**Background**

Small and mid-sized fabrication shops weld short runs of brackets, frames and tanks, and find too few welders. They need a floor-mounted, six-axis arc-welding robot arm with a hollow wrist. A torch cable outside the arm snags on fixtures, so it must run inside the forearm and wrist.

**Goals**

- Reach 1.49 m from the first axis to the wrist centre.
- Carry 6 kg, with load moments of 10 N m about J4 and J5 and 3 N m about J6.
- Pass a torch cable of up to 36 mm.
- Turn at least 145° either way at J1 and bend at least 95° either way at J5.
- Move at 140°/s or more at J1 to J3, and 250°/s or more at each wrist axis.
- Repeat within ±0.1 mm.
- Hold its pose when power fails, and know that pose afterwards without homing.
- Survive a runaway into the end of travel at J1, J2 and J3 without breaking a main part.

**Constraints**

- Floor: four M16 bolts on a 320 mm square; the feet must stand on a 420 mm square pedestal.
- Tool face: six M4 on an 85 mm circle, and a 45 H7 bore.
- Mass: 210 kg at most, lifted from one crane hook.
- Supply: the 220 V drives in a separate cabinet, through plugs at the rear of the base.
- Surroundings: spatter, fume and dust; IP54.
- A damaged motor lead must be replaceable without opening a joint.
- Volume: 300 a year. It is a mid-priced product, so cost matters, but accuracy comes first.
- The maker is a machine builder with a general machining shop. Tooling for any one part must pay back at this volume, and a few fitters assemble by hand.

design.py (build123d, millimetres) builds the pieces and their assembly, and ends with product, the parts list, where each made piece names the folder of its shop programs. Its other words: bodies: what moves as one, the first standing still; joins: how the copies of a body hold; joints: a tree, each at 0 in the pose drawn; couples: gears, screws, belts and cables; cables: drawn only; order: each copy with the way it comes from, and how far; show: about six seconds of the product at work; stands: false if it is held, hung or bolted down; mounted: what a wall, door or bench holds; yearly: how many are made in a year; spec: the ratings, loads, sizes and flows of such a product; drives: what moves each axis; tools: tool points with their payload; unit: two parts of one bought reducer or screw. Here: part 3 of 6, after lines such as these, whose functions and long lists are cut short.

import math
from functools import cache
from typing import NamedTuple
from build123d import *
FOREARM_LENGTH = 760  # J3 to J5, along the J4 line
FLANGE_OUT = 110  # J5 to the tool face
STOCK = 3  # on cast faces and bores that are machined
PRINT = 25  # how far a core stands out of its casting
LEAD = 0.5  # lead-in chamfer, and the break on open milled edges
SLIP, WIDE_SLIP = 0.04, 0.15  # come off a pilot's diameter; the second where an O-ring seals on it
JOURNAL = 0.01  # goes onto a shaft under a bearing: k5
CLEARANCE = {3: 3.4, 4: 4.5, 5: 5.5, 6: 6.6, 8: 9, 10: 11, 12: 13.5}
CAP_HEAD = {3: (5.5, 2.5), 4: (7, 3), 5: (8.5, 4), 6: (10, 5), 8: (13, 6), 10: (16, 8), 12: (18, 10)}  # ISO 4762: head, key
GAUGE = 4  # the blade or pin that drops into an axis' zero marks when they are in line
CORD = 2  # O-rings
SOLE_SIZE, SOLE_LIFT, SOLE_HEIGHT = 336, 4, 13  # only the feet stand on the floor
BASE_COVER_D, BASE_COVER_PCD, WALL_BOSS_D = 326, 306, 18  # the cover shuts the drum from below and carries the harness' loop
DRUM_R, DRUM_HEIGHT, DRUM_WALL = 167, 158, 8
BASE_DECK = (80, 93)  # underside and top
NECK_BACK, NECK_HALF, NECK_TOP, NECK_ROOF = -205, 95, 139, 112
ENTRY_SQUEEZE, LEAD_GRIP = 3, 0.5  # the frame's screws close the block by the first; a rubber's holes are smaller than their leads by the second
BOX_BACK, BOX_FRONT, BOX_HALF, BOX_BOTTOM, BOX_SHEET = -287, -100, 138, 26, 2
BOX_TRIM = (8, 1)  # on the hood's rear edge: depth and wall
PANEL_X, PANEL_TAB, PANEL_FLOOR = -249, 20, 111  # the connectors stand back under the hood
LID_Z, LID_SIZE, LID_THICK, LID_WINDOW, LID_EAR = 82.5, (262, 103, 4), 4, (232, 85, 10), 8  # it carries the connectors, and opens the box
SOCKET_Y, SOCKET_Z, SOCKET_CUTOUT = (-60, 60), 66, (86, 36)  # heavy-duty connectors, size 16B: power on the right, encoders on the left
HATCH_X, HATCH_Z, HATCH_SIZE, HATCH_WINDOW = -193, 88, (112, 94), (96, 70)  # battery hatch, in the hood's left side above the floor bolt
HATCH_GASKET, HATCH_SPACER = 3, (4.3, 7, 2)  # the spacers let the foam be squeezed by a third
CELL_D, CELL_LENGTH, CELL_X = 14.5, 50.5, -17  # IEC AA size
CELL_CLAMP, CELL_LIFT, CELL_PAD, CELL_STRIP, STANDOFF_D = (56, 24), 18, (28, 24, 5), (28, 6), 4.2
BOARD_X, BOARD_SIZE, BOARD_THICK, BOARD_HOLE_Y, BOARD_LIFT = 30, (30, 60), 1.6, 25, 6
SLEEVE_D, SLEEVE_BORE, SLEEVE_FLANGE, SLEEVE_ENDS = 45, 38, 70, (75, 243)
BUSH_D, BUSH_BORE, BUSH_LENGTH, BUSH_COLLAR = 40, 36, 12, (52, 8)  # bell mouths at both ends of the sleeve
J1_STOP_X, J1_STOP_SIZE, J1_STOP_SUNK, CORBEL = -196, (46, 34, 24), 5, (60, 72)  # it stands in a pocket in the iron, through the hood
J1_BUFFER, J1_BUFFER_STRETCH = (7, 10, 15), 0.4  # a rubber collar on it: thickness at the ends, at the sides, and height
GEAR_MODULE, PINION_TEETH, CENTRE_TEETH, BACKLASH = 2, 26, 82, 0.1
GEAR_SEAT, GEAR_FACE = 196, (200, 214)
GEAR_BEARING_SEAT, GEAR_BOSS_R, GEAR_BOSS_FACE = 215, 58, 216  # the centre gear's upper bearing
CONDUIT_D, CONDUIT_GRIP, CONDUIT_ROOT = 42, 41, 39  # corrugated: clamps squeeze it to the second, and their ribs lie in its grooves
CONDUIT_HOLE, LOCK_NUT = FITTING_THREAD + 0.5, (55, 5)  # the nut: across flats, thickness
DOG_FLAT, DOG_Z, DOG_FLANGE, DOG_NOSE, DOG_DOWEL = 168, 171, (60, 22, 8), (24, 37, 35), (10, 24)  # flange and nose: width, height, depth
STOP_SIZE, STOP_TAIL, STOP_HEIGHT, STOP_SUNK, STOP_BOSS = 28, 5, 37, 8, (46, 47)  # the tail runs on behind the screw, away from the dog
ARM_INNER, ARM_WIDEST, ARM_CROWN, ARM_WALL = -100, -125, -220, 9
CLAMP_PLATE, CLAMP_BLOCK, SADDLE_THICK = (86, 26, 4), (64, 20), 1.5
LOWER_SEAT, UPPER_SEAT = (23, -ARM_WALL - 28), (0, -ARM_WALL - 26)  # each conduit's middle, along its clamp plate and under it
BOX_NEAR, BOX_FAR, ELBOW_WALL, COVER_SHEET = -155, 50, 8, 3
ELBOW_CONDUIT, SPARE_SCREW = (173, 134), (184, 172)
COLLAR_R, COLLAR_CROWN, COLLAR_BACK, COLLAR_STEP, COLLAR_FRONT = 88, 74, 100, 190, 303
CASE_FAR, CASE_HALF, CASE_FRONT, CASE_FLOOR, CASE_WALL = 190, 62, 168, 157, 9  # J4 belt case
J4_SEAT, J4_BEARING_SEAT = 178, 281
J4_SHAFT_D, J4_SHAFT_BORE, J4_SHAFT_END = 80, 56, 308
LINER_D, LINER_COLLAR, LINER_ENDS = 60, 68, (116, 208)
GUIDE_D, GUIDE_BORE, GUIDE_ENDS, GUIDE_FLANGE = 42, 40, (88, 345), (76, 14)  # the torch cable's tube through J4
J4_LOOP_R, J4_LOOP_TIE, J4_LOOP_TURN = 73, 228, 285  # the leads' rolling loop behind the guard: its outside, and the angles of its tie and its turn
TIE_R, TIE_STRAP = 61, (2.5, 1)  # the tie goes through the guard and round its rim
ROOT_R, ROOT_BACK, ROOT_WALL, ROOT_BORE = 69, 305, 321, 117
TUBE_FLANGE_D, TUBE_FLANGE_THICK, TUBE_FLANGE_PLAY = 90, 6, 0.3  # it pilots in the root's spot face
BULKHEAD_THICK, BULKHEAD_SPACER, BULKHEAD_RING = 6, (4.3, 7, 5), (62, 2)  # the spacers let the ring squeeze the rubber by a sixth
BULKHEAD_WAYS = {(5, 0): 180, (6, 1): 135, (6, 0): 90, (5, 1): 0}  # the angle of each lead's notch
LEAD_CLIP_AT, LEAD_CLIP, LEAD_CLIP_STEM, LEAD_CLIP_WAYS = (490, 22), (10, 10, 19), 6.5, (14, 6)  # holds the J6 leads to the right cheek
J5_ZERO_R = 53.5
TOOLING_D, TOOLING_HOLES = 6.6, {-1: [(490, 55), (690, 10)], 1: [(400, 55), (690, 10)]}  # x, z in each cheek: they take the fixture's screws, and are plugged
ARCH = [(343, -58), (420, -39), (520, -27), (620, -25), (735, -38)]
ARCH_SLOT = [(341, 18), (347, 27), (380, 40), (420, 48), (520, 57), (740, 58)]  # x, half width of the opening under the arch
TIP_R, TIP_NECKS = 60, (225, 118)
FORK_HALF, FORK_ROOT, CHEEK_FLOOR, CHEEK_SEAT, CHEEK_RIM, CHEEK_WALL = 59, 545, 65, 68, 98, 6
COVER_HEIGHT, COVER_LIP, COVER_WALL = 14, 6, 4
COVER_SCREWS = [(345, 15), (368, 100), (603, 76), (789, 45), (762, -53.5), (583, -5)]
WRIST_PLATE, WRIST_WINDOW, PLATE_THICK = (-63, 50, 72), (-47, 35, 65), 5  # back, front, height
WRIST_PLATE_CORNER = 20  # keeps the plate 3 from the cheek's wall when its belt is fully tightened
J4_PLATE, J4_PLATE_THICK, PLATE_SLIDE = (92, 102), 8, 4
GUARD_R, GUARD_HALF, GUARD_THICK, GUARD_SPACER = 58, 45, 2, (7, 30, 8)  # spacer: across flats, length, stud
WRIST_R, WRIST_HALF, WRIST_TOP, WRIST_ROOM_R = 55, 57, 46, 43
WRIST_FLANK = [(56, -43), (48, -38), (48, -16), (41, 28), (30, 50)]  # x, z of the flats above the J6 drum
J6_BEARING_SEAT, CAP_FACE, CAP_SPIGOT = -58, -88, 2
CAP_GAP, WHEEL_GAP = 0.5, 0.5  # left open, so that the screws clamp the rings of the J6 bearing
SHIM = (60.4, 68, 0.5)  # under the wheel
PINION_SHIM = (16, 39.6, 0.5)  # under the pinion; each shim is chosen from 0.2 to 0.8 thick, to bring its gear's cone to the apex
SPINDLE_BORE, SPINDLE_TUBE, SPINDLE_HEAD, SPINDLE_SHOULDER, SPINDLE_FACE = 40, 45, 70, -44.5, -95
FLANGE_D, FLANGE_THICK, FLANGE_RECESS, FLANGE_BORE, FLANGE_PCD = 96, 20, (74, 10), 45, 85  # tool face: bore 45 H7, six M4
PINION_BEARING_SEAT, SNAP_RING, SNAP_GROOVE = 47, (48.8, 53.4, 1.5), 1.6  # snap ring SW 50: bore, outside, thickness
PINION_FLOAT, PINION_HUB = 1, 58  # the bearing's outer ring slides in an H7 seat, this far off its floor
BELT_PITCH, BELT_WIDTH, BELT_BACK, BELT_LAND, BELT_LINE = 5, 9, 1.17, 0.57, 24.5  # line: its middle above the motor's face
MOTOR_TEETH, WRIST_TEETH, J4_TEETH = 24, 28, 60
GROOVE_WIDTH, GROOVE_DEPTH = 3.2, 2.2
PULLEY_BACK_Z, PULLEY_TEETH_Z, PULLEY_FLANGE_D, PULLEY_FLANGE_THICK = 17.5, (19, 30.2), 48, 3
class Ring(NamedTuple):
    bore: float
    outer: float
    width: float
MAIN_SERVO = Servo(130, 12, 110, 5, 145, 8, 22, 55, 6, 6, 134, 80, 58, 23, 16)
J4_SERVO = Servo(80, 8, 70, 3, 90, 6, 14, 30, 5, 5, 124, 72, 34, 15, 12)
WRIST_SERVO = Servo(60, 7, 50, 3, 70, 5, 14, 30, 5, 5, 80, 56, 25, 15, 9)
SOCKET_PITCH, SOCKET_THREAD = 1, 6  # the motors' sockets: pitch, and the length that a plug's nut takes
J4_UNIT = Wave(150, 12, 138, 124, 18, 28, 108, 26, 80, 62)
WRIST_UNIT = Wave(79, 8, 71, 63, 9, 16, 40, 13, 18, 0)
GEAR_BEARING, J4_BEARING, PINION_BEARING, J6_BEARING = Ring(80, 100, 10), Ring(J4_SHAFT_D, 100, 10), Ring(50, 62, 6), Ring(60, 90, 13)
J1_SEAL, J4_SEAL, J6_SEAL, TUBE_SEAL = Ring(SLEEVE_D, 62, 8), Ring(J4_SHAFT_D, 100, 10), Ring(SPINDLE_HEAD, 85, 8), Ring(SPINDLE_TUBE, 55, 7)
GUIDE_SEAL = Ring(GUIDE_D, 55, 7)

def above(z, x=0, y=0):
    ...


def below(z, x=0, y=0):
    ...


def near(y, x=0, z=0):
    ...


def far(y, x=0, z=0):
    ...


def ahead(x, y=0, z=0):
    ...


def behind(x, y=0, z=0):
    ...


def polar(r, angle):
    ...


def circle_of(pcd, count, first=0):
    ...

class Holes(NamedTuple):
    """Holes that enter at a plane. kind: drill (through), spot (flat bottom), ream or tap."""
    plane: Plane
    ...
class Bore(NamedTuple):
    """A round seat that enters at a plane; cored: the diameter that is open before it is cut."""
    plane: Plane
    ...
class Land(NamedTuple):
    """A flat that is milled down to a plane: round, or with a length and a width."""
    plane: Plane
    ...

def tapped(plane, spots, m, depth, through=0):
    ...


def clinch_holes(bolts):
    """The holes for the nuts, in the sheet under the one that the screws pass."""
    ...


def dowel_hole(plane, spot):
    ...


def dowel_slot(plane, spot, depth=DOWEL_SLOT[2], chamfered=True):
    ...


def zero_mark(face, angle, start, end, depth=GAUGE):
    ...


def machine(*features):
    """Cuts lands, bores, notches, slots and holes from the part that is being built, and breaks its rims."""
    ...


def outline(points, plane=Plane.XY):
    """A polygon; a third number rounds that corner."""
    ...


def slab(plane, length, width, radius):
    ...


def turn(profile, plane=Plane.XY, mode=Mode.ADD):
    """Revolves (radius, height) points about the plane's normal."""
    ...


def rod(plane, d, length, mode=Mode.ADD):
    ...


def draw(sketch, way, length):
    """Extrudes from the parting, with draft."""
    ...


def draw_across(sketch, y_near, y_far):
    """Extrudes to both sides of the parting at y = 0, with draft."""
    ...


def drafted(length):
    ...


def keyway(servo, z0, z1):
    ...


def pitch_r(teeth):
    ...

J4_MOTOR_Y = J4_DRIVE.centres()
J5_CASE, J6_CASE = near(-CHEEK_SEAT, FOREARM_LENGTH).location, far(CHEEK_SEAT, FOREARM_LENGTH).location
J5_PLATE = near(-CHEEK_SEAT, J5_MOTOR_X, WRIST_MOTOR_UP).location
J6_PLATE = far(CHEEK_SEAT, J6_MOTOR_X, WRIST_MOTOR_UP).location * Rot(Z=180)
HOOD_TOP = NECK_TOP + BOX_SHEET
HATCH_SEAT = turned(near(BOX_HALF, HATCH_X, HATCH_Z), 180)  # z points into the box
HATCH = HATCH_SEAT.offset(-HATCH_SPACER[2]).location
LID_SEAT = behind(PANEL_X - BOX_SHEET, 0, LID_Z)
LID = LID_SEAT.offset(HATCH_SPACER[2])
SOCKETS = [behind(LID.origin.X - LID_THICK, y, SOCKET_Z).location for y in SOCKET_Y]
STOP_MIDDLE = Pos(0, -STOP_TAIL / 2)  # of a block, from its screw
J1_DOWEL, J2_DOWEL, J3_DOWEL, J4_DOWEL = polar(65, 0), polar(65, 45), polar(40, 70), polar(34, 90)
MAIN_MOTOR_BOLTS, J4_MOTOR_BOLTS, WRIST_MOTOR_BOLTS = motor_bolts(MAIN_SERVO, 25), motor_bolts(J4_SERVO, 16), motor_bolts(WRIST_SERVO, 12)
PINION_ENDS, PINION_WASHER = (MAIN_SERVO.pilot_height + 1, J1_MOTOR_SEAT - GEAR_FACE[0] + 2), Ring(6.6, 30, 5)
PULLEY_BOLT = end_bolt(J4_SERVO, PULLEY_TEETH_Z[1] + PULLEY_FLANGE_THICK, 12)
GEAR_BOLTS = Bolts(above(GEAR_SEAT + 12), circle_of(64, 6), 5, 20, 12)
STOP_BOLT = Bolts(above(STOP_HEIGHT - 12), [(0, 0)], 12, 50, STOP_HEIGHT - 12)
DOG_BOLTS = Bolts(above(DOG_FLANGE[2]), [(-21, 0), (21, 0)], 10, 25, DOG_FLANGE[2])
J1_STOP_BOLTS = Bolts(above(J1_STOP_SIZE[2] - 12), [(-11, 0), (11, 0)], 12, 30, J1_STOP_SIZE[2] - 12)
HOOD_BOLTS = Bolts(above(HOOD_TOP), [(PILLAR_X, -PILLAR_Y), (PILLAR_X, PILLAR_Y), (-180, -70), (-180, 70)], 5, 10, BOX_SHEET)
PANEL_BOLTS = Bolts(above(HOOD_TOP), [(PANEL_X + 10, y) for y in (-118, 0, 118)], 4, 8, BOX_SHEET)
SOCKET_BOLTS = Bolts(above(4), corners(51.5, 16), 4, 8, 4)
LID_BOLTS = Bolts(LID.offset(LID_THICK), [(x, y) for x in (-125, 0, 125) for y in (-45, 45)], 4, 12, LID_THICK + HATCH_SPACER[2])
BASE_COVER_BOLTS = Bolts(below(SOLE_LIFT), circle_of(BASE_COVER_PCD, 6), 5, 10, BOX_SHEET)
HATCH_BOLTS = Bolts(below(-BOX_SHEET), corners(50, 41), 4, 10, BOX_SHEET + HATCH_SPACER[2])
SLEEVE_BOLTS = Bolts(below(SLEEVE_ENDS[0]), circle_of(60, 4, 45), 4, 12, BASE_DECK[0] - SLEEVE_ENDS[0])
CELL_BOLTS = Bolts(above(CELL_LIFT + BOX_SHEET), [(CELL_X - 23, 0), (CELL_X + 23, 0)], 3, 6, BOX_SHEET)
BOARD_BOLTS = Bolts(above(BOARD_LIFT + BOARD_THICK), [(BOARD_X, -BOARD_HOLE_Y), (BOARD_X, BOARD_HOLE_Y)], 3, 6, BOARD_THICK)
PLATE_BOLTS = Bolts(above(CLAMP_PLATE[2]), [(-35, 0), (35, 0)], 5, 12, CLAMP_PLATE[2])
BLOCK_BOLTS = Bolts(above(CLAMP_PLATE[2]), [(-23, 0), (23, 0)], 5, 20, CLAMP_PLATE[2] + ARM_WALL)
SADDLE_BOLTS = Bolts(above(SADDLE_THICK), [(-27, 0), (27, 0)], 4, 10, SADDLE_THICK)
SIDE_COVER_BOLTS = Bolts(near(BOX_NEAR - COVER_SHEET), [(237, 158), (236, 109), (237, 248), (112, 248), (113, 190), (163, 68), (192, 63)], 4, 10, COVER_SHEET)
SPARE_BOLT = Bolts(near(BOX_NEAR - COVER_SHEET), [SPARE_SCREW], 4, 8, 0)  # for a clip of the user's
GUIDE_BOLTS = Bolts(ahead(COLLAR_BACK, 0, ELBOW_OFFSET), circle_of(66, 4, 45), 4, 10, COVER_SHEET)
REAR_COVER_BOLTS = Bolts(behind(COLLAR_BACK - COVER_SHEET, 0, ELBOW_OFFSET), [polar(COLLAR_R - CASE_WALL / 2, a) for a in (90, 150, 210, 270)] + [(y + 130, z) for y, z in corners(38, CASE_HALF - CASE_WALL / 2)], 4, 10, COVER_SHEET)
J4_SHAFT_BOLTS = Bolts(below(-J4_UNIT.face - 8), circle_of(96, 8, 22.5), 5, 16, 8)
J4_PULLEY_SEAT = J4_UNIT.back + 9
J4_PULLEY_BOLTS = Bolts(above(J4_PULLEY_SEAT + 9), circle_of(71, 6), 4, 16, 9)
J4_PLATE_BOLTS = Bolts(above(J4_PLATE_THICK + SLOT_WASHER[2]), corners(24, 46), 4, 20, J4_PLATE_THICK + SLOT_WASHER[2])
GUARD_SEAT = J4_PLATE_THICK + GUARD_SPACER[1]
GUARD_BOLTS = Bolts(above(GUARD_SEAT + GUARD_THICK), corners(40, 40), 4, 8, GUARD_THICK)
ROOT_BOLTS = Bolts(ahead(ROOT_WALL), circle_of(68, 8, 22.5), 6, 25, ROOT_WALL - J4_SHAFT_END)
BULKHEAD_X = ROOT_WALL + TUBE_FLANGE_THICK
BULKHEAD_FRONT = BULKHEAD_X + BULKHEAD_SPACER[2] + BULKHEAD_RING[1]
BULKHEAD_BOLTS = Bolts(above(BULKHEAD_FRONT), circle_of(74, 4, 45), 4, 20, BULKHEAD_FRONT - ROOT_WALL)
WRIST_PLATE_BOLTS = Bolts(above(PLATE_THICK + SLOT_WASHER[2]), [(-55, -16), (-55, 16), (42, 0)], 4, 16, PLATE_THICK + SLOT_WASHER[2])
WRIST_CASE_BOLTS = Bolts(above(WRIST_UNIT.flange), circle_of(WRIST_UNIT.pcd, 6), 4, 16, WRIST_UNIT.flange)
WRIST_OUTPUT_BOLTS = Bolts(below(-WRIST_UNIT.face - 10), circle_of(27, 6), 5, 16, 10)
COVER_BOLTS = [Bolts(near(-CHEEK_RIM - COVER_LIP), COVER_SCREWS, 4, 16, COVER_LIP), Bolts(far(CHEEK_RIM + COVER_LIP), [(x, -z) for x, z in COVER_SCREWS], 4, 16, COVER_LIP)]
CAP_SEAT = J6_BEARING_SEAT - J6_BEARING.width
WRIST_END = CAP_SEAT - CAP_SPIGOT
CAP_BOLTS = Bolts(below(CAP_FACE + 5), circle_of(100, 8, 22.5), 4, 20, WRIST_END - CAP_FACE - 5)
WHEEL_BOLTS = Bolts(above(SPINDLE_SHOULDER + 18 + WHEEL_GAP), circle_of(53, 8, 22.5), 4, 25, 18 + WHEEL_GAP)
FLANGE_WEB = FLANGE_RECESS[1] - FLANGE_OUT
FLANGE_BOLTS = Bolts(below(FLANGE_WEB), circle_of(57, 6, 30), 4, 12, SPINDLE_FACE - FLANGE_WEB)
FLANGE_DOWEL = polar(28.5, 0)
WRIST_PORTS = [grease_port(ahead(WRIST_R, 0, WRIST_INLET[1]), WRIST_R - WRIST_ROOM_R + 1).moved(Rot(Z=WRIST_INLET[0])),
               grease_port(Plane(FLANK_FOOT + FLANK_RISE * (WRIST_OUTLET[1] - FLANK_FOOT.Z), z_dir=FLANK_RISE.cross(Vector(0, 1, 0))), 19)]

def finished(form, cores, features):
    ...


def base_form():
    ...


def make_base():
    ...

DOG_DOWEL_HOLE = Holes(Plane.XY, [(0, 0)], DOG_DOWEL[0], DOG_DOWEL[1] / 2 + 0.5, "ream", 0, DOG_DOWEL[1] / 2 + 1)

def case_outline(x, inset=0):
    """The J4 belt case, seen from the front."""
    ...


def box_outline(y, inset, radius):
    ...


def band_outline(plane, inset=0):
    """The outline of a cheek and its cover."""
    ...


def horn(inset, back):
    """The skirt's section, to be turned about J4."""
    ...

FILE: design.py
@cache
def forearm_form():
    with BuildPart() as skirt:
        revolve(horn(0, ROOT_WALL), axis=Axis.X)
        with BuildSketch(near(0)) as side:
            with BuildLine():
                ThreePointArc(*ARCH[:3])
                ThreePointArc(*ARCH[2:])
                Polyline(ARCH[-1], (750, -20), (750, 20), (500, 60), (330, 60), (330, -80), (ARCH[0][0] - 3, -80), ARCH[0])
            make_face()
        extrude(amount=110, both=True, mode=Mode.INTERSECT)
    with BuildPart() as form:
        draw_across(band_outline(near(0), -drafted(CHEEK_RIM)), -CHEEK_RIM - STOCK, CHEEK_RIM + STOCK)
        turn([(0, ROOT_BACK - STOCK), (ROOT_R, ROOT_BACK - STOCK), (ROOT_R, 339, 2), (0, 341)], ahead(0))
        add(skirt.part)
    return form.part


@cache
def forearm_cores():
    with BuildPart() as channel:  # the way of the torch cable, the motor bay and the fork
        revolve(horn(9, ROOT_WALL + STOCK), axis=Axis.X)
        split(bisect_by=above(20), keep=Keep.BOTTOM)
        extrude(outline([*[(x, -y) for x, y in ARCH_SLOT], *ARCH_SLOT[::-1]], above(-80)), amount=64, dir=(0, 0, 1))
        rod(ahead(ROOT_WALL + STOCK), ROOT_BORE, 30)
        extrude(outline([(346, 0), (640, 0), (640, 68), (503, 99, 100), (367, 100, 15), (346, 80, 15)], near(0)), amount=90, both=True)
        with Locations((600, 0, 0)):
            Box(700, 2 * FORK_HALF, 300, mode=Mode.INTERSECT)
        extrude(slab(above(-TIP_R - PRINT, FORK_ROOT + 170), 340, 2 * FORK_HALF, FORK_HALF - 1), amount=220)
    with BuildPart() as hollow:  # the belt room in a cheek
        extrude(band_outline(near(-CHEEK_FLOOR), CHEEK_WALL), amount=CHEEK_RIM - CHEEK_FLOOR + PRINT, dir=(0, -1, 0))
        fillet(hollow.edges().group_by(Axis.Y)[-1], 2.5)
        with BuildSketch(near(-FORK_HALF)):
            with Locations(*COVER_SCREWS, (FOREARM_LENGTH + J5_ZERO_R, 0)):
                Circle(6)
        extrude(amount=CHEEK_RIM + STOCK - FORK_HALF, mode=Mode.SUBTRACT)
        rod(near(-FORK_HALF, FOREARM_LENGTH), WRIST_UNIT.flange_d + 2, CHEEK_SEAT + STOCK - FORK_HALF, Mode.SUBTRACT)
    with BuildPart() as cores:
        add(channel.part)
        rod(ahead(ROOT_BACK - PRINT), J4_SHAFT_BORE - 2 * STOCK, 60)
        rod(near(80, FOREARM_LENGTH), WRIST_UNIT.body_d - 2 * STOCK, 160)
        for side, plate in ((-1, J5_PLATE), (1, J6_PLATE)):
            (back, front, height), (start, end, opening) = WRIST_PLATE, WRIST_WINDOW
            with BuildPart() as room:
                add(hollow.part if side < 0 else hollow.part.mirror(Plane.XZ))
                extrude(slab(Plane(plate * Pos((back + front) / 2, 0, -10)), front - back + PLATE_SLIDE - 2, height - 2, WRIST_PLATE_CORNER - 1), amount=10 + STOCK, mode=Mode.SUBTRACT)
                extrude(slab(Plane(plate * Pos((start + end) / 2, 0, -15)), end - start, opening, 4), amount=25)
    return cores.part


LEAD_CLIP_HOLE = Holes(near(-CHEEK_FLOOR), [LEAD_CLIP_AT], LEAD_CLIP_STEM, CHEEK_FLOOR - FORK_HALF)
J5_ZERO_HOLE = Holes(far(CHEEK_RIM, FOREARM_LENGTH + J5_ZERO_R), [(0, 0)], GAUGE, CHEEK_RIM - FORK_HALF, "ream")  # under the left cover
FOREARM_SIDES = [[
    Land(Plane(case * Pos(-180, side * -25, CHEEK_RIM - CHEEK_SEAT)), 530, 200),
    Land(Plane(case), WRIST_UNIT.flange_d + 4, cored=WRIST_UNIT.body_d - 2 * STOCK),
    Bore(Plane(case), WRIST_UNIT.body_d, CHEEK_SEAT - FORK_HALF + 1, WRIST_UNIT.body_d - 2 * STOCK),
    Land(Plane(plate * Pos(sum(WRIST_PLATE[:2]) / 2, 0)), WRIST_PLATE[1] - WRIST_PLATE[0] + PLATE_SLIDE + 1, WRIST_PLATE[2] + 1, radius=WRIST_PLATE_CORNER + 0.5),
    WRIST_CASE_BOLTS.moved(case).tapped(CHEEK_SEAT - FORK_HALF),
    WRIST_PLATE_BOLTS.moved(plate).tapped(CHEEK_SEAT - FORK_HALF),
    cover.tapped(),
    own,
] for side, case, plate, cover, own in ((-1, J5_CASE, J5_PLATE, COVER_BOLTS[0], LEAD_CLIP_HOLE), (1, J6_CASE, J6_PLATE, COVER_BOLTS[1], J5_ZERO_HOLE))]

FOREARM_ROOT = [
    Land(behind(ROOT_BACK), 2 * ROOT_R + 4, cored=J4_SHAFT_BORE - 2 * STOCK),
    Bore(behind(ROOT_BACK), J4_SHAFT_D, J4_SHAFT_END - ROOT_BACK, J4_SHAFT_BORE - 2 * STOCK),
    Bore(behind(J4_SHAFT_END), J4_SHAFT_BORE, ROOT_WALL + STOCK + 1 - J4_SHAFT_END, J4_SHAFT_BORE - 2 * STOCK, False),
    ROOT_BOLTS.clear(STOCK).from_behind(),
    BULKHEAD_BOLTS.moved(ahead(0).location).tapped(ROOT_WALL - J4_SHAFT_END).from_behind(),
    dowel_slot(behind(J4_SHAFT_END), (J4_DOWEL[0], -J4_DOWEL[1]), chamfered=False),  # the pilot's wall leaves no room for a chamfer mill
    zero_mark(behind(ROOT_BACK), -90, ROOT_R - 3, ROOT_R + 3),
]
ROOT_SPOT_FACE = Land(ahead(ROOT_WALL), TUBE_FLANGE_D)
FOREARM_TOOLING = [Holes(face(side * CHEEK_FLOOR), [(x, -side * z) for x, z in TOOLING_HOLES[side]], TOOLING_D, CHEEK_FLOOR - FORK_HALF) for side, face in ((-1, near), (1, far))]


def make_forearm():
    with BuildPart() as forearm:
        finished(forearm_form(), forearm_cores(), FOREARM_TOOLING + FOREARM_SIDES[0] + FOREARM_SIDES[1] + FOREARM_ROOT + [ROOT_SPOT_FACE])
    return forearm.part


@cache
def cover_form():
    rim, top = -CHEEK_RIM, -CHEEK_RIM - COVER_HEIGHT
    with BuildPart() as form:
        draw(band_outline(near(rim + 2)), (0, -1, 0), COVER_LIP + 2.5)
        loft([band_outline(near(rim - COVER_LIP), 4), band_outline(near(top), 10)], ruled=True)
    return form.part


@cache
def cover_cores():
    with BuildPart() as core:
        extrude(band_outline(near(-CHEEK_RIM - COVER_HEIGHT + COVER_WALL), 14), amount=COVER_HEIGHT + PRINT, dir=(0, 1, 0))
        fillet(core.edges().group_by(Axis.Y)[0], 3)
    return core.part


COVER_RIM = Land(far(-CHEEK_RIM, FOREARM_LENGTH - 180, 25), 530, 200, stock=2)
COVER_HOLES = [COVER_BOLTS[0].sunk(COVER_HEIGHT - COVER_LIP), COVER_BOLTS[0].clear()]


def make_right_belt_cover():
    with BuildPart() as cover:
        finished(cover_form(), cover_cores(), [COVER_RIM, *COVER_HOLES])
    return cover.part


def make_left_belt_cover():
    with BuildPart() as cover:
        finished(cover_form(), cover_cores(), [COVER_RIM, *COVER_HOLES])
        mirror(about=Plane.XZ, mode=Mode.REPLACE)
    return cover.part


@cache
def wrist_form():
    with BuildPart() as form:
        turn([(0, WRIST_END - STOCK), (WRIST_R, WRIST_END - STOCK), (WRIST_R, 20, 30), (WRIST_R - 18, WRIST_TOP + STOCK), (0, WRIST_TOP + STOCK)])
        for side in (-1, 1):
            extrude(outline([(side * x, z) for x, z in (*WRIST_FLANK, (60, WRIST_FLANK[-1][1]))], near(0)), amount=WRIST_R, both=True, mode=Mode.SUBTRACT)
        rod(near(WRIST_HALF + STOCK), 80, 2 * (WRIST_HALF + STOCK))
    return form.part


TUBE_WAY = TUBE_SEAL.outer - 2 * STOCK


@cache
def wrist_cores():
    with BuildPart() as core:
        turn([(0, WRIST_END - PRINT), (WRIST_ROOM_R, WRIST_END - PRINT), (WRIST_ROOM_R, -18), (35, 24, 10), (30, 35, 2), (TUBE_WAY / 2, 35), (TUBE_WAY / 2, WRIST_TOP + PRINT), (0, WRIST_TOP + PRINT)])
        rod(far(0), 53, WRIST_HALF + PRINT)
        rod(far(0), 64, 39)
    return core.part


WRIST_OUTPUT_FACE = CHEEK_SEAT - WRIST_UNIT.face
WRIST_TOOL_END = [Land(below(WRIST_END), 2 * WRIST_R + 4, cored=2 * WRIST_ROOM_R), Bore(below(WRIST_END), J6_BEARING.outer, J6_BEARING_SEAT - WRIST_END, 2 * WRIST_ROOM_R), CAP_BOLTS.tapped()]
WRIST_CABLE_END = [Land(above(WRIST_TOP), 90, cored=TUBE_WAY), Bore(above(WRIST_TOP), TUBE_SEAL.outer, TUBE_SEAL.width + 0.5, TUBE_WAY)]
WRIST_RIGHT = [Land(near(-WRIST_HALF), 84), Bore(near(-WRIST_HALF), WRIST_UNIT.output_d, WRIST_HALF - WRIST_OUTPUT_FACE), Holes(near(-WRIST_OUTPUT_FACE), WRIST_OUTPUT_BOLTS.spots, CLEARANCE[5], 16)]
WRIST_INSIDE = [Bore(far(WRIST_HALF + STOCK), 59, 35, 53, False), Land(far(WRIST_OUTPUT_BOLTS.grip - WRIST_OUTPUT_FACE), 38, stock=13)]
WRIST_LEFT = [
    Land(far(WRIST_HALF), 84, cored=59),
    Bore(far(WRIST_HALF), PINION_BEARING.outer, WRIST_HALF - PINION_BEARING_SEAT + PINION_FLOAT, 59),
    Holes(far(WRIST_R, 0, -J5_ZERO_R), [(0, 0)], GAUGE, 6, "ream", 0, 8),
]


def make_wrist_housing():
    with BuildPart() as wrist:
        finished(wrist_form(), wrist_cores(), WRIST_TOOL_END + WRIST_CABLE_END + WRIST_RIGHT + WRIST_INSIDE + WRIST_LEFT + WRIST_PORTS)
    return wrist.part


# ================================================================ turned pieces: (radius, height) sections; a third number chamfers that corner
def section(points):
    out = []
    for before, p, after in zip([points[-1], *points], points, [*points[1:], points[0]]):
        if len(p) == 2:
            out.append(p)
            continue
        for q in (before, after):
            share = p[2] / math.dist(p[:2], q[:2])
            out.append((p[0] + (q[0] - p[0]) * share, p[1] + (q[1] - p[1]) * share))
    return out


def gear_gap(module, teeth, backlash=BACKLASH):
    """Half a gap between involute teeth, from the root up: (radius, angle from the gap's middle)."""
    pitch = module * teeth / 2
    base = pitch * math.cos(math.radians(20))
    involute = lambda r: math.tan(math.acos(base / r)) - math.acos(base / r)
    half = lambda r: (math.pi * module / 4 + backlash / 2) / pitch + involute(max(r, base)) - involute(pitch)
    return [(r, half(r)) for r in (pitch - 1.25 * module, pitch - 0.8 * module, pitch + 0.1 * module, pitch + 1.1 * module)]


def gap_outline(plane, points):
    """The gap through those points, mirrored about x."""
    root, *flank = points
    other = [(x, -y) for x, y in points]
    with BuildSketch(plane) as gap:
        with BuildLine():
            Polyline(flank[0], root, other[0], other[1])
            ThreePointArc(*other[1:])
            Line(other[-1], flank[-1])
            ThreePointArc(*flank[::-1])
        make_face()
    return gap.sketch


def spur_teeth(teeth, z0, z1):
    gap = gap_outline(Plane.XY, [polar(r, math.degrees(a)) for r, a in gear_gap(GEAR_MODULE, teeth)])
    with BuildSketch(above(z0)) as gaps:
        with PolarLocations(0, teeth, 180 / teeth):
            add(gap)
    extrude(gaps.sketch, amount=z1 - z0, dir=(0, 0, 1), mode=Mode.SUBTRACT)


def pulley_r(teeth):
    return round(pitch_r(teeth) - BELT_LAND, 1)


def belt_grooves(teeth, z0, z1):
    with BuildSketch(above(z0)) as grooves:
        with PolarLocations(pulley_r(teeth) - GROOVE_DEPTH + 3, teeth):
            SlotOverall(6, GROOVE_WIDTH)
    extrude(grooves.sketch, amount=z1 - z0, dir=(0, 0, 1), mode=Mode.SUBTRACT)


def sleeve_section():
    (bottom, top), r, bore, seat, deep = SLEEVE_ENDS, (SLEEVE_D - SLIP) / 2, SLEEVE_BORE / 2, BUSH_D / 2, BUSH_LENGTH + 0.5
    return section([(seat, bottom, LEAD), (SLEEVE_FLANGE / 2, bottom, LEAD), (SLEEVE_FLANGE / 2, BASE_DECK[0]), (r, BASE_DECK[0]), (r, top, 1), (seat, top, LEAD),
                    (seat, top - deep), (bore, top - deep), (bore, bottom + deep), (seat, bottom + deep)])


def make_cable_sleeve():
    with BuildPart() as sleeve:
        turn(sleeve_section())
        machine(SLEEVE_BOLTS.clear())
    return sleeve.part


def bush_section():
    (collar, high), r, bore = BUSH_COLLAR, BUSH_D / 2 + 0.05, BUSH_BORE / 2
    return section([(bore, -BUSH_LENGTH, LEAD), (r, -BUSH_LENGTH, LEAD), (r, 0), (collar / 2, 0), (collar / 2, high, LEAD), (bore + 5, high), (bore + 2, high - 2), (bore + 0.5, high - 5), (bore, 0)])


def make_sleeve_bush():
    with BuildPart() as bush:
        turn(bush_section())
    return bush.part


CENTRE_PILOT = Ring(52, 76, 3)
GEAR_JOURNAL = (GEAR_BEARING.bore + JOURNAL, GEAR_BEARING_SEAT, GEAR_BEARING_SEAT + GEAR_BEARING.width)


def centre_gear_section():
    tip, (low, high), web = GEAR_MODULE * (CENTRE_TEETH + 2) / 2, GEAR_FACE, GEAR_SEAT + GEAR_BOLTS.grip
    bore, pilot = CENTRE_PILOT.bore / 2, CENTRE_PILOT.outer / 2
    hub, (journal, shoulder, top) = GEAR_SEAT - CENTRE_PILOT.width, GEAR_JOURNAL
    r = journal / 2
    return section([(bore, GEAR_SEAT), (pilot, GEAR_SEAT), (pilot, hub, LEAD), (pilot + 7, hub, LEAD), (pilot + 7, low), (tip, low, LEAD), (tip, high, LEAD), (r + 2.5, high), (r + 2.5, shoulder), (r, shoulder),
                    (r, top, LEAD), (pilot - 1, top, LEAD), (pilot - 1, web), (bore, web, LEAD)])


def make_centre_gear():
    with BuildPart() as gear:
        turn(centre_gear_section())
        spur_teeth(CENTRE_TEETH, *GEAR_FACE)
        machine(GEAR_BOLTS.clear())
    return gear.part


PINION_FACE = (PINION_ENDS[1] - 22, PINION_ENDS[1])


def pinion_section():
    tip, bore, (start, end) = GEAR_MODULE * (PINION_TEETH + 2) / 2, MAIN_SERVO.shaft / 2, PINION_ENDS
    return section([(bore, start, LEAD), (19, start, LEAD), (19, PINION_FACE[0]), (tip, PINION_FACE[0], LEAD), (tip, end, LEAD), (bore, end, LEAD)])


def make_j1_pinion():
    with BuildPart() as pinion:
        turn(pinion_section())
        spur_teeth(PINION_TEETH, *PINION_FACE)
        keyway(MAIN_SERVO, *PINION_ENDS)
    return pinion.part


PULLEY_HUB_Z = J4_SERVO.pilot_height + 1


def motor_pulley_section():
    bore, r, flange, (low, high) = J4_SERVO.shaft / 2, pulley_r(MOTOR_TEETH), PULLEY_FLANGE_D / 2 - 2, PULLEY_TEETH_Z
    return section([(bore, PULLEY_HUB_Z, LEAD), (13, PULLEY_HUB_Z, LEAD), (13, PULLEY_BACK_Z), (flange, PULLEY_BACK_Z), (flange, low), (r, low), (r, high), (bore, high, LEAD)])


def make_motor_pulley():
    with BuildPart() as pulley:
        turn(motor_pulley_section())
        belt_grooves(MOTOR_TEETH, *PULLEY_TEETH_Z)
        keyway(J4_SERVO, PULLEY_HUB_Z, PULLEY_TEETH_Z[1])
    return pulley.part


def wrist_pulley_section():
    bore, r, high = J4_SERVO.shaft / 2, pulley_r(WRIST_TEETH), PULLEY_TEETH_Z[1]
    return section([(bore, PULLEY_BACK_Z, LEAD), (r, PULLEY_BACK_Z), (r, high), (bore, high, LEAD)])


def make_wrist_pulley():
    with BuildPart() as pulley:
        turn(wrist_pulley_section())
        belt_grooves(WRIST_TEETH, PULLEY_BACK_Z, PULLEY_TEETH_Z[1])
        keyway(J4_SERVO, PULLEY_BACK_Z, PULLEY_TEETH_Z[1])
    return pulley.part


J4_PULLEY_TEETH_Z = tuple(J4_SEAT - CASE_FLOOR + z for z in PULLEY_TEETH_Z)


def j4_pulley_section():
    bore, pilot, r, (low, high) = J4_UNIT.bore / 2, J4_UNIT.generator_d / 2, pulley_r(J4_TEETH), J4_PULLEY_TEETH_Z
    seat, web = J4_PULLEY_SEAT, J4_PULLEY_SEAT + J4_PULLEY_BOLTS.grip
    return section([(bore, seat), (pilot, seat), (pilot, seat - 3, LEAD), (pilot + 3, seat - 3, LEAD), (pilot + 3, low), (r, low), (r, high), (pilot, high, LEAD), (pilot, web), (bore, web, LEAD)])


def make_j4_pulley():
    with BuildPart() as pulley:
        turn(j4_pulley_section())
        belt_grooves(J4_TEETH, *J4_PULLEY_TEETH_Z)
        machine(J4_PULLEY_BOLTS.clear())
    return pulley.part


J4_SHAFT_BACK = J4_SEAT + J4_UNIT.face
J4_JOURNAL, J4_TRACK = J4_SHAFT_D + JOURNAL, J4_SHAFT_D - SLIP  # under the bearing; under the seal and in the forearm
J4_SHAFT_HOLES = [J4_SHAFT_BOLTS.moved(below(J4_SEAT).location).clear(), ROOT_BOLTS._replace(plane=above(ROOT_WALL)).tapped(), dowel_hole(above(J4_SHAFT_END), J4_DOWEL)]


def j4_shaft_section(stepped=True):
    r, bore, back, flange = J4_SHAFT_D / 2, J4_SHAFT_BORE / 2, J4_SHAFT_BACK, J4_SHAFT_BACK + J4_SHAFT_BOLTS.grip
    pilot, liner, step = J4_UNIT.output_d / 2, LINER_COLLAR / 2, J4_BEARING_SEAT + J4_BEARING.width
    nose = [(J4_JOURNAL / 2, step), (J4_TRACK / 2, step), (J4_TRACK / 2, J4_SHAFT_END, 1)] if stepped else [(J4_JOURNAL / 2, J4_SHAFT_END, 1)]
    return section([(liner, back, LEAD), (pilot, back), (pilot, back - 3, LEAD), (pilot + 4, back - 3, LEAD), (pilot + 4, flange, LEAD), (r + 2.5, flange), (r + 2.5, J4_BEARING_SEAT),
                    (J4_JOURNAL / 2, J4_BEARING_SEAT), *nose, (bore, J4_SHAFT_END, 1), (bore, LINER_ENDS[1]), (liner, LINER_ENDS[1])])


def make_j4_shaft():
    with BuildPart() as shaft:
        turn(j4_shaft_section())
        machine(*J4_SHAFT_HOLES)
    return shaft.part


def liner_section():
    """Its collar is shut in between the J4 shaft and the reducer's output."""
    (back, front), r, bore, collar = LINER_ENDS, LINER_D / 2, J4_SHAFT_BORE / 2, LINER_COLLAR / 2 + 0.04
    return section([(bore, back, 1), (r, back, LEAD), (r, J4_SHAFT_BACK), (collar, J4_SHAFT_BACK), (collar, front, LEAD), (bore, front, LEAD)])


def make_j4_liner():
    with BuildPart() as liner:
        turn(liner_section())
    return liner.part


GUIDE_HOLES = GUIDE_BOLTS._replace(plane=above(COLLAR_BACK)).tapped()


def guide_flange_section():
    """The torch cable's mouth on the rear cover; it holds the seal in which the guide tube turns."""
    (outer, thick), seal, clear, bore, face = GUIDE_FLANGE, GUIDE_SEAL.outer / 2, GUIDE_D / 2 + 1, GUIDE_BORE / 2, COLLAR_BACK - COVER_SHEET
    seat, floor = face - GUIDE_SEAL.width - 0.5, GUIDE_ENDS[0] - 1
    return section([(bore, face - thick, 3), (outer / 2, face - thick, 1), (outer / 2, face, LEAD), (seal, face, LEAD), (seal, seat), (clear, seat), (clear, floor), (bore, floor)])


def make_guide_flange():
    with BuildPart() as flange:
        turn(guide_flange_section())
        machine(GUIDE_HOLES)
    return flange.part


def make_guide_tube():
    """It keeps the torch cable, its heat and its dirt from the belt case. It turns with the forearm, so that the wrist's leads lie still on it, and is earthed through its flange."""
    (back, front), r, bore = GUIDE_ENDS, GUIDE_D / 2, GUIDE_BORE / 2
    with BuildPart() as tube:
        turn(section([(bore, back), (r, back, LEAD), (r, front, LEAD), (bore, front)]))
    return tube.part


SPINDLE_HOLES = [WHEEL_BOLTS.tapped(), FLANGE_BOLTS.tapped(), dowel_hole(below(SPINDLE_FACE), FLANGE_DOWEL)]


def spindle_section():
    bore, tube, seat, head = SPINDLE_BORE / 2, SPINDLE_TUBE / 2, J6_BEARING.bore / 2, SPINDLE_HEAD / 2
    return section([(bore, SPINDLE_FACE, 1), (head, SPINDLE_FACE, 1), (head, CAP_SEAT, LEAD), (seat, CAP_SEAT), (seat, SPINDLE_SHOULDER, LEAD), (tube, SPINDLE_SHOULDER), (tube, WRIST_TOP + 2, LEAD), (bore, WRIST_TOP + 2, 1.5)])


def make_spindle():
    with BuildPart() as spindle:
        turn(spindle_section())
        machine(*SPINDLE_HOLES)
    return spindle.part


CAP_HOLES = [CAP_BOLTS.sunk(5)._replace(d=12), CAP_BOLTS.clear(), zero_mark(below(CAP_FACE), -90, FLANGE_D / 2 + 1, WRIST_R + 3)]  # the screws' seats break through the rim
J6_SEAL_SEAT = CAP_FACE + J6_SEAL.width + 0.5


def cap_section():
    seal, lip, spigot, rim = J6_SEAL.outer / 2, 39, (J6_BEARING.outer - SLIP) / 2, WRIST_END - CAP_GAP
    return section([(seal, CAP_FACE, LEAD), (WRIST_R, CAP_FACE, LEAD), (WRIST_R, rim, LEAD), (spigot, rim), (spigot, CAP_SEAT, LEAD), (lip, CAP_SEAT, LEAD), (lip, J6_SEAL_SEAT), (seal, J6_SEAL_SEAT)])


def make_bearing_cap():
    with BuildPart() as cap:
        turn(cap_section())
        machine(*CAP_HOLES)
    return cap.part


FLANGE_HOLES = [tapped(below(-FLANGE_OUT), circle_of(FLANGE_PCD, 6), 4, 10), Holes(below(-FLANGE_OUT), circle_of(FLANGE_PCD, 2, 30), 4, 8, "ream", 0, 10), FLANGE_BOLTS.clear(),
                dowel_slot(below(FLANGE_WEB), FLANGE_DOWEL, FLANGE_BOLTS.grip + LEAD, chamfered=False), zero_mark(below(-FLANGE_OUT), -90, FLANGE_D / 2 - 1, FLANGE_D / 2 + 3, 2 * GAUGE)]


def flange_section():
    r, bore, recess, pilot, face, back = FLANGE_D / 2, FLANGE_BORE / 2, FLANGE_RECESS[0] / 2, SPINDLE_HEAD / 2 + 0.02, -FLANGE_OUT, FLANGE_THICK - FLANGE_OUT
    return section([(bore, FLANGE_WEB, LEAD), (recess, FLANGE_WEB), (recess, face, LEAD), (r, face, 1), (r, back, LEAD), (pilot, back, LEAD), (pilot, SPINDLE_FACE), (bore, SPINDLE_FACE, LEAD)])


def make_tool_flange():
    with BuildPart() as flange:
        turn(flange_section())
        machine(*FLANGE_HOLES)
    return flange.part


# ================================================================ milled pieces
STOP_HOLES = [STOP_BOLT.sunk(STOP_BOLT.m), STOP_BOLT.clear()]
J1_STOP_HOLES = [J1_STOP_BOLTS.sunk(J1_STOP_BOLTS.m), J1_STOP_BOLTS.clear()]
DOG_HOLES = [DOG_BOLTS.clear(), DOG_DOWEL_HOLE._replace(plane=below(0))]
DOG_TOP = DOG_FLANGE[1] / 2


def make_stop_block():
    with BuildPart() as block:
        extrude(slab(Plane(STOP_MIDDLE), STOP_SIZE, STOP_SIZE + STOP_TAIL, 3), amount=STOP_HEIGHT)
        machine(*STOP_HOLES)
    return block.part


def make_j1_stop():
    with BuildPart() as block:
        extrude(slab(Plane.XY, *J1_STOP_SIZE[:2], 3), amount=J1_STOP_SIZE[2])
        machine(*J1_STOP_HOLES)
    return block.part


def make_j1_dog():
    with BuildPart() as dog:
        with Locations((0, DOG_TOP)):
            for size in (DOG_FLANGE, DOG_NOSE):
                Box(*size, align=(Align.CENTER, Align.MAX, Align.MIN))
        machine(*DOG_HOLES)
    return dog.part


def saddle_at(shift, bottom):
    return below(bottom, shift).location


def clamp_bore(shift, bottom):
    return Bore(near(-CLAMP_BLOCK[1] / 2, shift, bottom), CONDUIT_GRIP, CLAMP_BLOCK[1], fit=False)


def clamp_taps(shift, bottom):
    """A hole over the conduit's seat runs through into it."""
    return [*[BLOCK_BOLTS._replace(spots=[(x, y)]).tapped(10 if x == shift else 0) for x, y in BLOCK_BOLTS.spots], SADDLE_BOLTS.moved(saddle_at(shift, bottom)).tapped()]


def conduit_clamp(shift, bottom):
    """The seat of a conduit's end, inside the arm; a saddle closes it"""
    with BuildPart() as block:
        extrude(slab(near(CLAMP_BLOCK[1] / 2, shift / 2, (bottom - ARM_WALL) / 2), CLAMP_BLOCK[0] + shift, -ARM_WALL - bottom, 1), amount=CLAMP_BLOCK[1])
        machine(clamp_bore(shift, bottom), *clamp_taps(shift, bottom))
    return block.part


def make_lower_conduit_clamp():
    return conduit_clamp(*LOWER_SEAT)


def make_upper_conduit_clamp():
    return conduit_clamp(*UPPER_SEAT)


# ================================================================ sheet pieces
def slots(plane, bolts, depth):
    """Slots in which a motor plate slides to tighten its belt."""
    with BuildSketch(plane) as shape:
        with Locations(*bolts.spots):
            SlotCenterToCenter(PLATE_SLIDE, CLEARANCE[bolts.m] + 0.5)
    extrude(shape.sketch, amount=depth, mode=Mode.SUBTRACT)


def motor_seat(servo, bolts, thick=PLATE_THICK):
    return [Bore(below(0), servo.pilot, thick, servo.pilot - 0.8), bolts.tapped(thick)]


J4_PLATE_SEAT = motor_seat(J4_SERVO, J4_MOTOR_BOLTS, J4_PLATE_THICK)
SPACER_TAPS = tapped(below(0), GUARD_BOLTS.spots, GUARD_BOLTS.m, J4_PLATE_THICK, J4_PLATE_THICK)


def make_j4_motor_plate():
    with BuildPart() as plate:
        extrude(slab(Plane.XY, *J4_PLATE, 11), amount=J4_PLATE_THICK)
        slots(Plane.XY, J4_PLATE_BOLTS, J4_PLATE_THICK)
        machine(*J4_PLATE_SEAT, SPACER_TAPS)
    return plate.part


def make_belt_guard():
    """Keeps the leads off the J4 belt and pulleys"""
    x, back = J4_MOTOR_Y, GUARD_BOLTS.spots[0][0] + 6
    neck = x - math.sqrt(GUARD_R ** 2 - GUARD_HALF ** 2)
    with BuildSketch() as apron:  # beside the leads' loop
        with Locations((x, 0)):
            Circle(J4_LOOP_R)
            Rectangle(2 * GUARD_R, J4_LOOP_R + 1, align=(Align.CENTER, Align.MAX), mode=Mode.INTERSECT)
    with BuildPart() as guard:
        with BuildSketch(above(GUARD_SEAT)):
            with BuildLine():
                FilletPolyline((neck, GUARD_HALF), (-back, GUARD_HALF), (-back, -GUARD_HALF), (neck, -GUARD_HALF), radius=6)
                ThreePointArc((neck, -GUARD_HALF), (x + GUARD_R, 0), (neck, GUARD_HALF))
            make_face()
            add(apron.sketch)
            Circle(CAP_HEAD[PULLEY_BOLT.m][0] / 2 + 1.25, mode=Mode.SUBTRACT)
            with Locations((x, 0)):
                SlotCenterToCenter(PLATE_SLIDE, LINER_D + 3, mode=Mode.SUBTRACT)  # the liner stands through it, wherever the motor plate is set
                with Locations(polar(TIE_R - TIE_STRAP[1] / 2, 180 - J4_LOOP_TIE)):
                    Circle(TIE_STRAP[0] / 2 + 0.5, mode=Mode.SUBTRACT)
        extrude(amount=GUARD_THICK, dir=(0, 0, 1))
        machine(GUARD_BOLTS.clear())
    return guard.part


def make_j1_buffer():
    (length, width, _), (ends, sides, height) = J1_STOP_SIZE, J1_BUFFER
    with BuildPart() as buffer:
        with BuildSketch():
            RectangleRounded(length + 2 * ends, width + 2 * sides, 8)
            RectangleRounded(length - J1_BUFFER_STRETCH, width - J1_BUFFER_STRETCH, 3, mode=Mode.SUBTRACT)
        extrude(amount=height)
    return buffer.part


def notched_disc(z, d, bore, play):
    """A disc on the guide tube, with a notch for each of the wrist's leads."""
    with BuildSketch(above(z)) as disc:
        Circle(d / 2)
        Circle(bore / 2, mode=Mode.SUBTRACT)
        for lead, angle in BULKHEAD_WAYS.items():
            with Locations(polar(on_tube(*lead) / 2, angle)):
                SlotCenterToCenter(on_tube(*lead), lead_d(*lead) + play, rotation=angle, mode=Mode.SUBTRACT)
    return disc.sketch


TUBE_FLANGE_HOLES = [Holes(above(BULKHEAD_X), spots, d, TUBE_FLANGE_THICK) for spots, d in ((ROOT_BOLTS.spots, CAP_HEAD[ROOT_BOLTS.m][0] + 1), (BULKHEAD_BOLTS.spots, CLEARANCE[BULKHEAD_BOLTS.m]))]


def make_tube_flange():
    """Welded to the guide tube from behind; it lies on the root's bare spot face, round the heads of the root's screws"""
    with BuildPart() as flange:
        extrude(notched_disc(ROOT_WALL, TUBE_FLANGE_D - TUBE_FLANGE_PLAY, GUIDE_D + 0.1, 3), amount=TUBE_FLANGE_THICK)
        machine(*TUBE_FLANGE_HOLES)
    return flange.part


def make_j4_bulkhead():
    """Clamped between the tube's flange and a ring, it grips the wrist's leads and shuts their way to the belt case. Drawn at its free thickness"""
    with BuildPart() as disc:
        extrude(notched_disc(0, TUBE_FLANGE_D, GUIDE_D - LEAD_GRIP, -LEAD_GRIP), amount=BULKHEAD_THICK)
        machine(Holes(above(BULKHEAD_THICK), BULKHEAD_BOLTS.spots, BULKHEAD_SPACER[1] - 0.3, BULKHEAD_THICK))
    return disc.part


def make_bulkhead_ring():
    bore, thick = BULKHEAD_RING
    with BuildPart() as ring:
        with BuildSketch(above(BULKHEAD_FRONT - thick)):
            Circle(TUBE_FLANGE_D / 2)
            Circle(bore / 2, mode=Mode.SUBTRACT)
        extrude(amount=thick)
        machine(BULKHEAD_BOLTS.clear())
    return ring.part


def make_bevel_shim():
    with BuildPart() as shim:
        with BuildSketch():
            Circle(SHIM[1] / 2)
            Circle(SHIM[0] / 2, mode=Mode.SUBTRACT)
        extrude(amount=SHIM[2])
    return shim.part


def make_pinion_shim():
    with BuildPart() as shim:
        with BuildSketch():
            Circle(PINION_SHIM[1] / 2)
            Circle(PINION_SHIM[0] / 2, mode=Mode.SUBTRACT)
            with Locations(*WRIST_OUTPUT_BOLTS.spots):
                Circle(CLEARANCE[WRIST_OUTPUT_BOLTS.m] / 2, mode=Mode.SUBTRACT)
        extrude(amount=PINION_SHIM[2])
    return shim.part


def make_base_cover():
    """Two weep holes let out what comes down the sleeve"""
    with BuildPart() as cover:
        rod(above(SOLE_LIFT), BASE_COVER_D, BOX_SHEET)
        machine(BASE_COVER_BOLTS.clear(), Holes(below(SOLE_LIFT), circle_of(BASE_COVER_PCD, 2, 30), 3, BOX_SHEET))
    return cover.part


def make_wrist_motor_plate():
    back, front, height = WRIST_PLATE
    with BuildPart() as plate:
        extrude(slab(above(0, (back + front) / 2), front - back, height, WRIST_PLATE_CORNER), amount=PLATE_THICK)
        slots(Plane.XY, WRIST_PLATE_BOLTS, PLATE_THICK)
        machine(*motor_seat(WRIST_SERVO, WRIST_MOTOR_BOLTS))
    return plate.part


def make_pulley_flange():
    with BuildPart() as flange:
        with BuildSketch():
            Circle(PULLEY_FLANGE_D / 2)
            Circle(CLEARANCE[5] / 2 - 0.1, mode=Mode.SUBTRACT)
        extrude(amount=PULLEY_FLANGE_THICK)
    return flange.part


def make_clamp_plate():
    with BuildPart() as plate:
        extrude(slab(Plane.XY, *CLAMP_PLATE[:2], 4), amount=CLAMP_PLATE[2])
        machine(PLATE_BOLTS.clear(), BLOCK_BOLTS.clear())
    return plate.part


SPARE_NUT_HOLE = clinch_holes(SPARE_BOLT)._replace(depth=COVER_SHEET)

def make_elbow_side_cover():
    with BuildPart() as cover:
        extrude(box_outline(BOX_NEAR, drafted(-BOX_NEAR), 4), amount=COVER_SHEET, dir=(0, -1, 0))
        machine(SIDE_COVER_BOLTS.clear(), Holes(near(BOX_NEAR - COVER_SHEET), [ELBOW_CONDUIT], CONDUIT_HOLE, COVER_SHEET), SPARE_NUT_HOLE)
    return cover.part


def make_elbow_rear_cover():
    with BuildPart() as cover:
        extrude(case_outline(COLLAR_BACK), amount=COVER_SHEET, dir=(-1, 0, 0))
        machine(REAR_COVER_BOLTS.clear(), GUIDE_BOLTS.clear(), Holes(REAR_COVER_BOLTS.plane, [(0, 0)], GUIDE_D + 4, COVER_SHEET))
    return cover.part


def bent_strip(plane, points, length, more=0):
    """A strip of box sheet with its outside along these points, turning left at each; more: added to each of its faces."""
    with BuildSketch(plane) as strip:
        with BuildLine():
            FilletPolyline(*points, radius=2 * BOX_SHEET + more)
            offset(amount=BOX_SHEET + 2 * more, side=Side.LEFT)
        make_face()
    extrude(strip.sketch, amount=length, dir=plane.z_dir)


def hood_strip(back, front, more=0):
    half, top = BOX_HALF + more, HOOD_TOP + more
    bent_strip(ahead(back), [(half, BOX_BOTTOM), (half, top), (-half, top), (-half, BOX_BOTTOM)], front - back, more)


HOOD_CLEAR_R = DRUM_R - 0.5
STOP_WINDOW = (J1_STOP_SIZE[0] + 1, J1_STOP_SIZE[1] + 1, 3)
HATCH_NUT_HOLES = clinch_holes(HATCH_BOLTS.moved(HATCH))


@cache
def make_connector_box():
    with BuildPart() as hood:
        hood_strip(BOX_BACK, BOX_FRONT)
        rod(above(NECK_TOP - 1), 2 * HOOD_CLEAR_R, 5, Mode.SUBTRACT)
        extrude(slab(above(NECK_TOP, J1_STOP_X), *STOP_WINDOW), amount=BOX_SHEET, mode=Mode.SUBTRACT)
        extrude(slab(HATCH_SEAT, *HATCH_WINDOW, 5), amount=BOX_SHEET, mode=Mode.SUBTRACT)
        machine(HOOD_BOLTS.clear(), PANEL_BOLTS.clear(), HATCH_NUT_HOLES)
    return hood.part


def make_box_trim():
    """It keeps the hood's raw edge from cables and hands."""
    depth, wall = BOX_TRIM
    with BuildPart() as trim:
        hood_strip(BOX_BACK - wall, BOX_BACK - wall + depth, wall)
        add(make_connector_box(), mode=Mode.SUBTRACT)
    return trim.part


PANEL_HALF = BOX_HALF - 2 * BOX_SHEET
PANEL_SECTION = [(PANEL_X + PANEL_TAB, NECK_TOP), (PANEL_X - BOX_SHEET, NECK_TOP), (PANEL_X - BOX_SHEET, BOX_BOTTOM), (PANEL_X + PANEL_FLOOR, BOX_BOTTOM)]
FLOOR_NOTCH = (NECK_BACK - 1, 2 * NECK_HALF + 2)  # round the base's neck: its back and its width
PANEL_SCREWS = [PANEL_BOLTS, LID_BOLTS]
PANEL_NUT_HOLES = [clinch_holes(bolts) for bolts in PANEL_SCREWS]


def lid_window():
    """The entry frame and a hand pass through it; it leaves an ear for each of the lid's middle screws."""
    with BuildSketch(LID_SEAT) as window:
        RectangleRounded(*LID_WINDOW)
        with Locations(*LID_BOLTS.spots):
            Circle(LID_EAR, mode=Mode.SUBTRACT)
    return window.sketch


@cache
def make_connector_panel():
    with BuildPart() as panel:
        bent_strip(near(PANEL_HALF), PANEL_SECTION, 2 * PANEL_HALF)
        extrude(slab(above(BOX_BOTTOM, FLOOR_NOTCH[0] + PANEL_FLOOR / 2), PANEL_FLOOR, FLOOR_NOTCH[1], 10), amount=BOX_SHEET, mode=Mode.SUBTRACT)
        extrude(lid_window(), amount=BOX_SHEET, dir=(1, 0, 0), mode=Mode.SUBTRACT)
        machine(*PANEL_NUT_HOLES)
    return panel.part


SOCKET_TAPS = [SOCKET_BOLTS.moved(place).tapped(LID_THICK) for place in SOCKETS]


def make_connector_lid():
    with BuildPart() as lid:
        extrude(slab(LID, *LID_SIZE), amount=LID_THICK)
        for place in SOCKETS:
            extrude(slab(Plane(place), *SOCKET_CUTOUT, 3), amount=-LID_THICK, mode=Mode.SUBTRACT)
        machine(LID_BOLTS.clear(), *SOCKET_TAPS)
    return lid.part


def make_lid_gasket():
    """Drawn at its free thickness"""
    with BuildPart() as gasket:
        extrude(slab(LID_SEAT, *LID_SIZE), amount=HATCH_GASKET)
        extrude(lid_window(), amount=HATCH_GASKET, dir=LID_SEAT.z_dir, mode=Mode.SUBTRACT)
        machine(LID_BOLTS.clear()._replace(d=HATCH_SPACER[1]))
    return gasket.part


def make_box_sealant():
    """One bead round the panel's edges and the floor's notch, and up between the hood and the pillars"""
    inside, corner = BOX_HALF - BOX_SHEET, (Align.MAX, Align.CENTER, Align.MIN)
    with BuildPart() as sealant:
        bent_strip(near(inside), PANEL_SECTION, 2 * inside)
        extrude(slab(near(PANEL_HALF, PANEL_X, LID_Z), 300, 200, 1), amount=2 * PANEL_HALF, mode=Mode.SUBTRACT)
        with Locations((BOX_FRONT, 0, BOX_BOTTOM)):
            Box(BOX_FRONT - FLOOR_NOTCH[0], 2 * inside, BOX_SHEET, align=corner)
            Box(6, 2 * inside, NECK_TOP - BOX_BOTTOM, align=corner)
        add([base_form(), make_connector_box(), make_connector_panel()], mode=Mode.SUBTRACT)
    return sealant.part


def make_hood_sealant():
    """A bead between the hood's edge and the drum"""
    with BuildPart() as sealant:
        turn([(HOOD_CLEAR_R - 3, NECK_TOP), (HOOD_CLEAR_R, NECK_TOP), (HOOD_CLEAR_R, HOOD_TOP), (HOOD_CLEAR_R - 3, HOOD_TOP)])
        split(bisect_by=behind(BOX_FRONT))
        add(make_base(), mode=Mode.SUBTRACT)
    return sealant.part


def make_hatch_gasket():
    """Drawn at its free thickness"""
    with BuildPart() as gasket:
        with BuildSketch():
            RectangleRounded(*HATCH_SIZE, 4)
            RectangleRounded(*HATCH_WINDOW, 5, mode=Mode.SUBTRACT)
            with Locations(*HATCH_BOLTS.spots):
                Circle(HATCH_SPACER[1] / 2, mode=Mode.SUBTRACT)
        extrude(amount=HATCH_GASKET)
    return gasket.part


STANDOFF_HOLES = Holes(Plane.XY, CELL_BOLTS.spots + BOARD_BOLTS.spots, STANDOFF_D, BOX_SHEET, "ream")


def make_battery_hatch():
    with BuildPart() as hatch:
        extrude(slab(Plane.XY, *HATCH_SIZE, 4), amount=-BOX_SHEET)
        machine(HATCH_BOLTS.clear(), STANDOFF_HOLES)
    return hatch.part


def make_cell_clamp():
    with BuildPart() as clamp:
        extrude(slab(above(CELL_LIFT, CELL_X), *CELL_CLAMP, 3), amount=BOX_SHEET)
        machine(CELL_BOLTS.clear())
    return clamp.part


def make_battery_board():
    with BuildPart() as board:
        with BuildSketch():
            Rectangle(*BOARD_SIZE)
            with Locations((0, -BOARD_HOLE_Y), (0, BOARD_HOLE_Y)):
                Circle(1.6, mode=Mode.SUBTRACT)
        extrude(amount=BOARD_THICK)
    return board.part


# ================================================================ bought: servo motors (flange face on z = 0, shaft up, sockets toward +x)
def ring_groove(plane, d):
    """An O-ring's groove in a flat face, to squeeze it by a fifth."""
    turn([(d / 2 - 0.3, 0), (d / 2 - 0.3, -0.8 * CORD), (d / 2 + CORD + 0.3, -0.8 * CORD), (d / 2 + CORD + 0.3, 0)], plane, Mode.SUBTRACT)


def servo_sockets(s):
    """Where the power lead and the encoder lead plug in."""
    return (s.size / 2 + s.plug_out, 0, s.plug / 2 + 4 - s.body), (s.cap / 2 + s.plug_out + 2, 0, -s.body - s.cap_length / 2)


def socket_threads(s):
    return [{"male": True, "d": s.plug, "pitch": SOCKET_PITCH, "from": [x - SOCKET_THREAD - 2, y, z], "to": [x, y, z]} for x, y, z in servo_sockets(s)]


def plug_outlet(s):
    """Where the lead leaves an angled plug."""
    return 1.6 * s.plug, 0, s.plug / 2 + 4


def motor_plug(s):
    """An angled plug: the socket's face is z = 0, and the lead leaves along x."""
    r, (length, _, height) = s.plug / 2, plug_outlet(s)
    with BuildPart() as plug:
        turn(section([(0, 0), (r, 0), (r, -SOCKET_THREAD), (r + 2, -SOCKET_THREAD, LEAD), (r + 2, 3, LEAD), (r, 3), (r, s.plug + 5, 2), (0, s.plug + 5)]))
        rod(ahead(0, 0, height), s.plug - 3, length)
    return plug.part
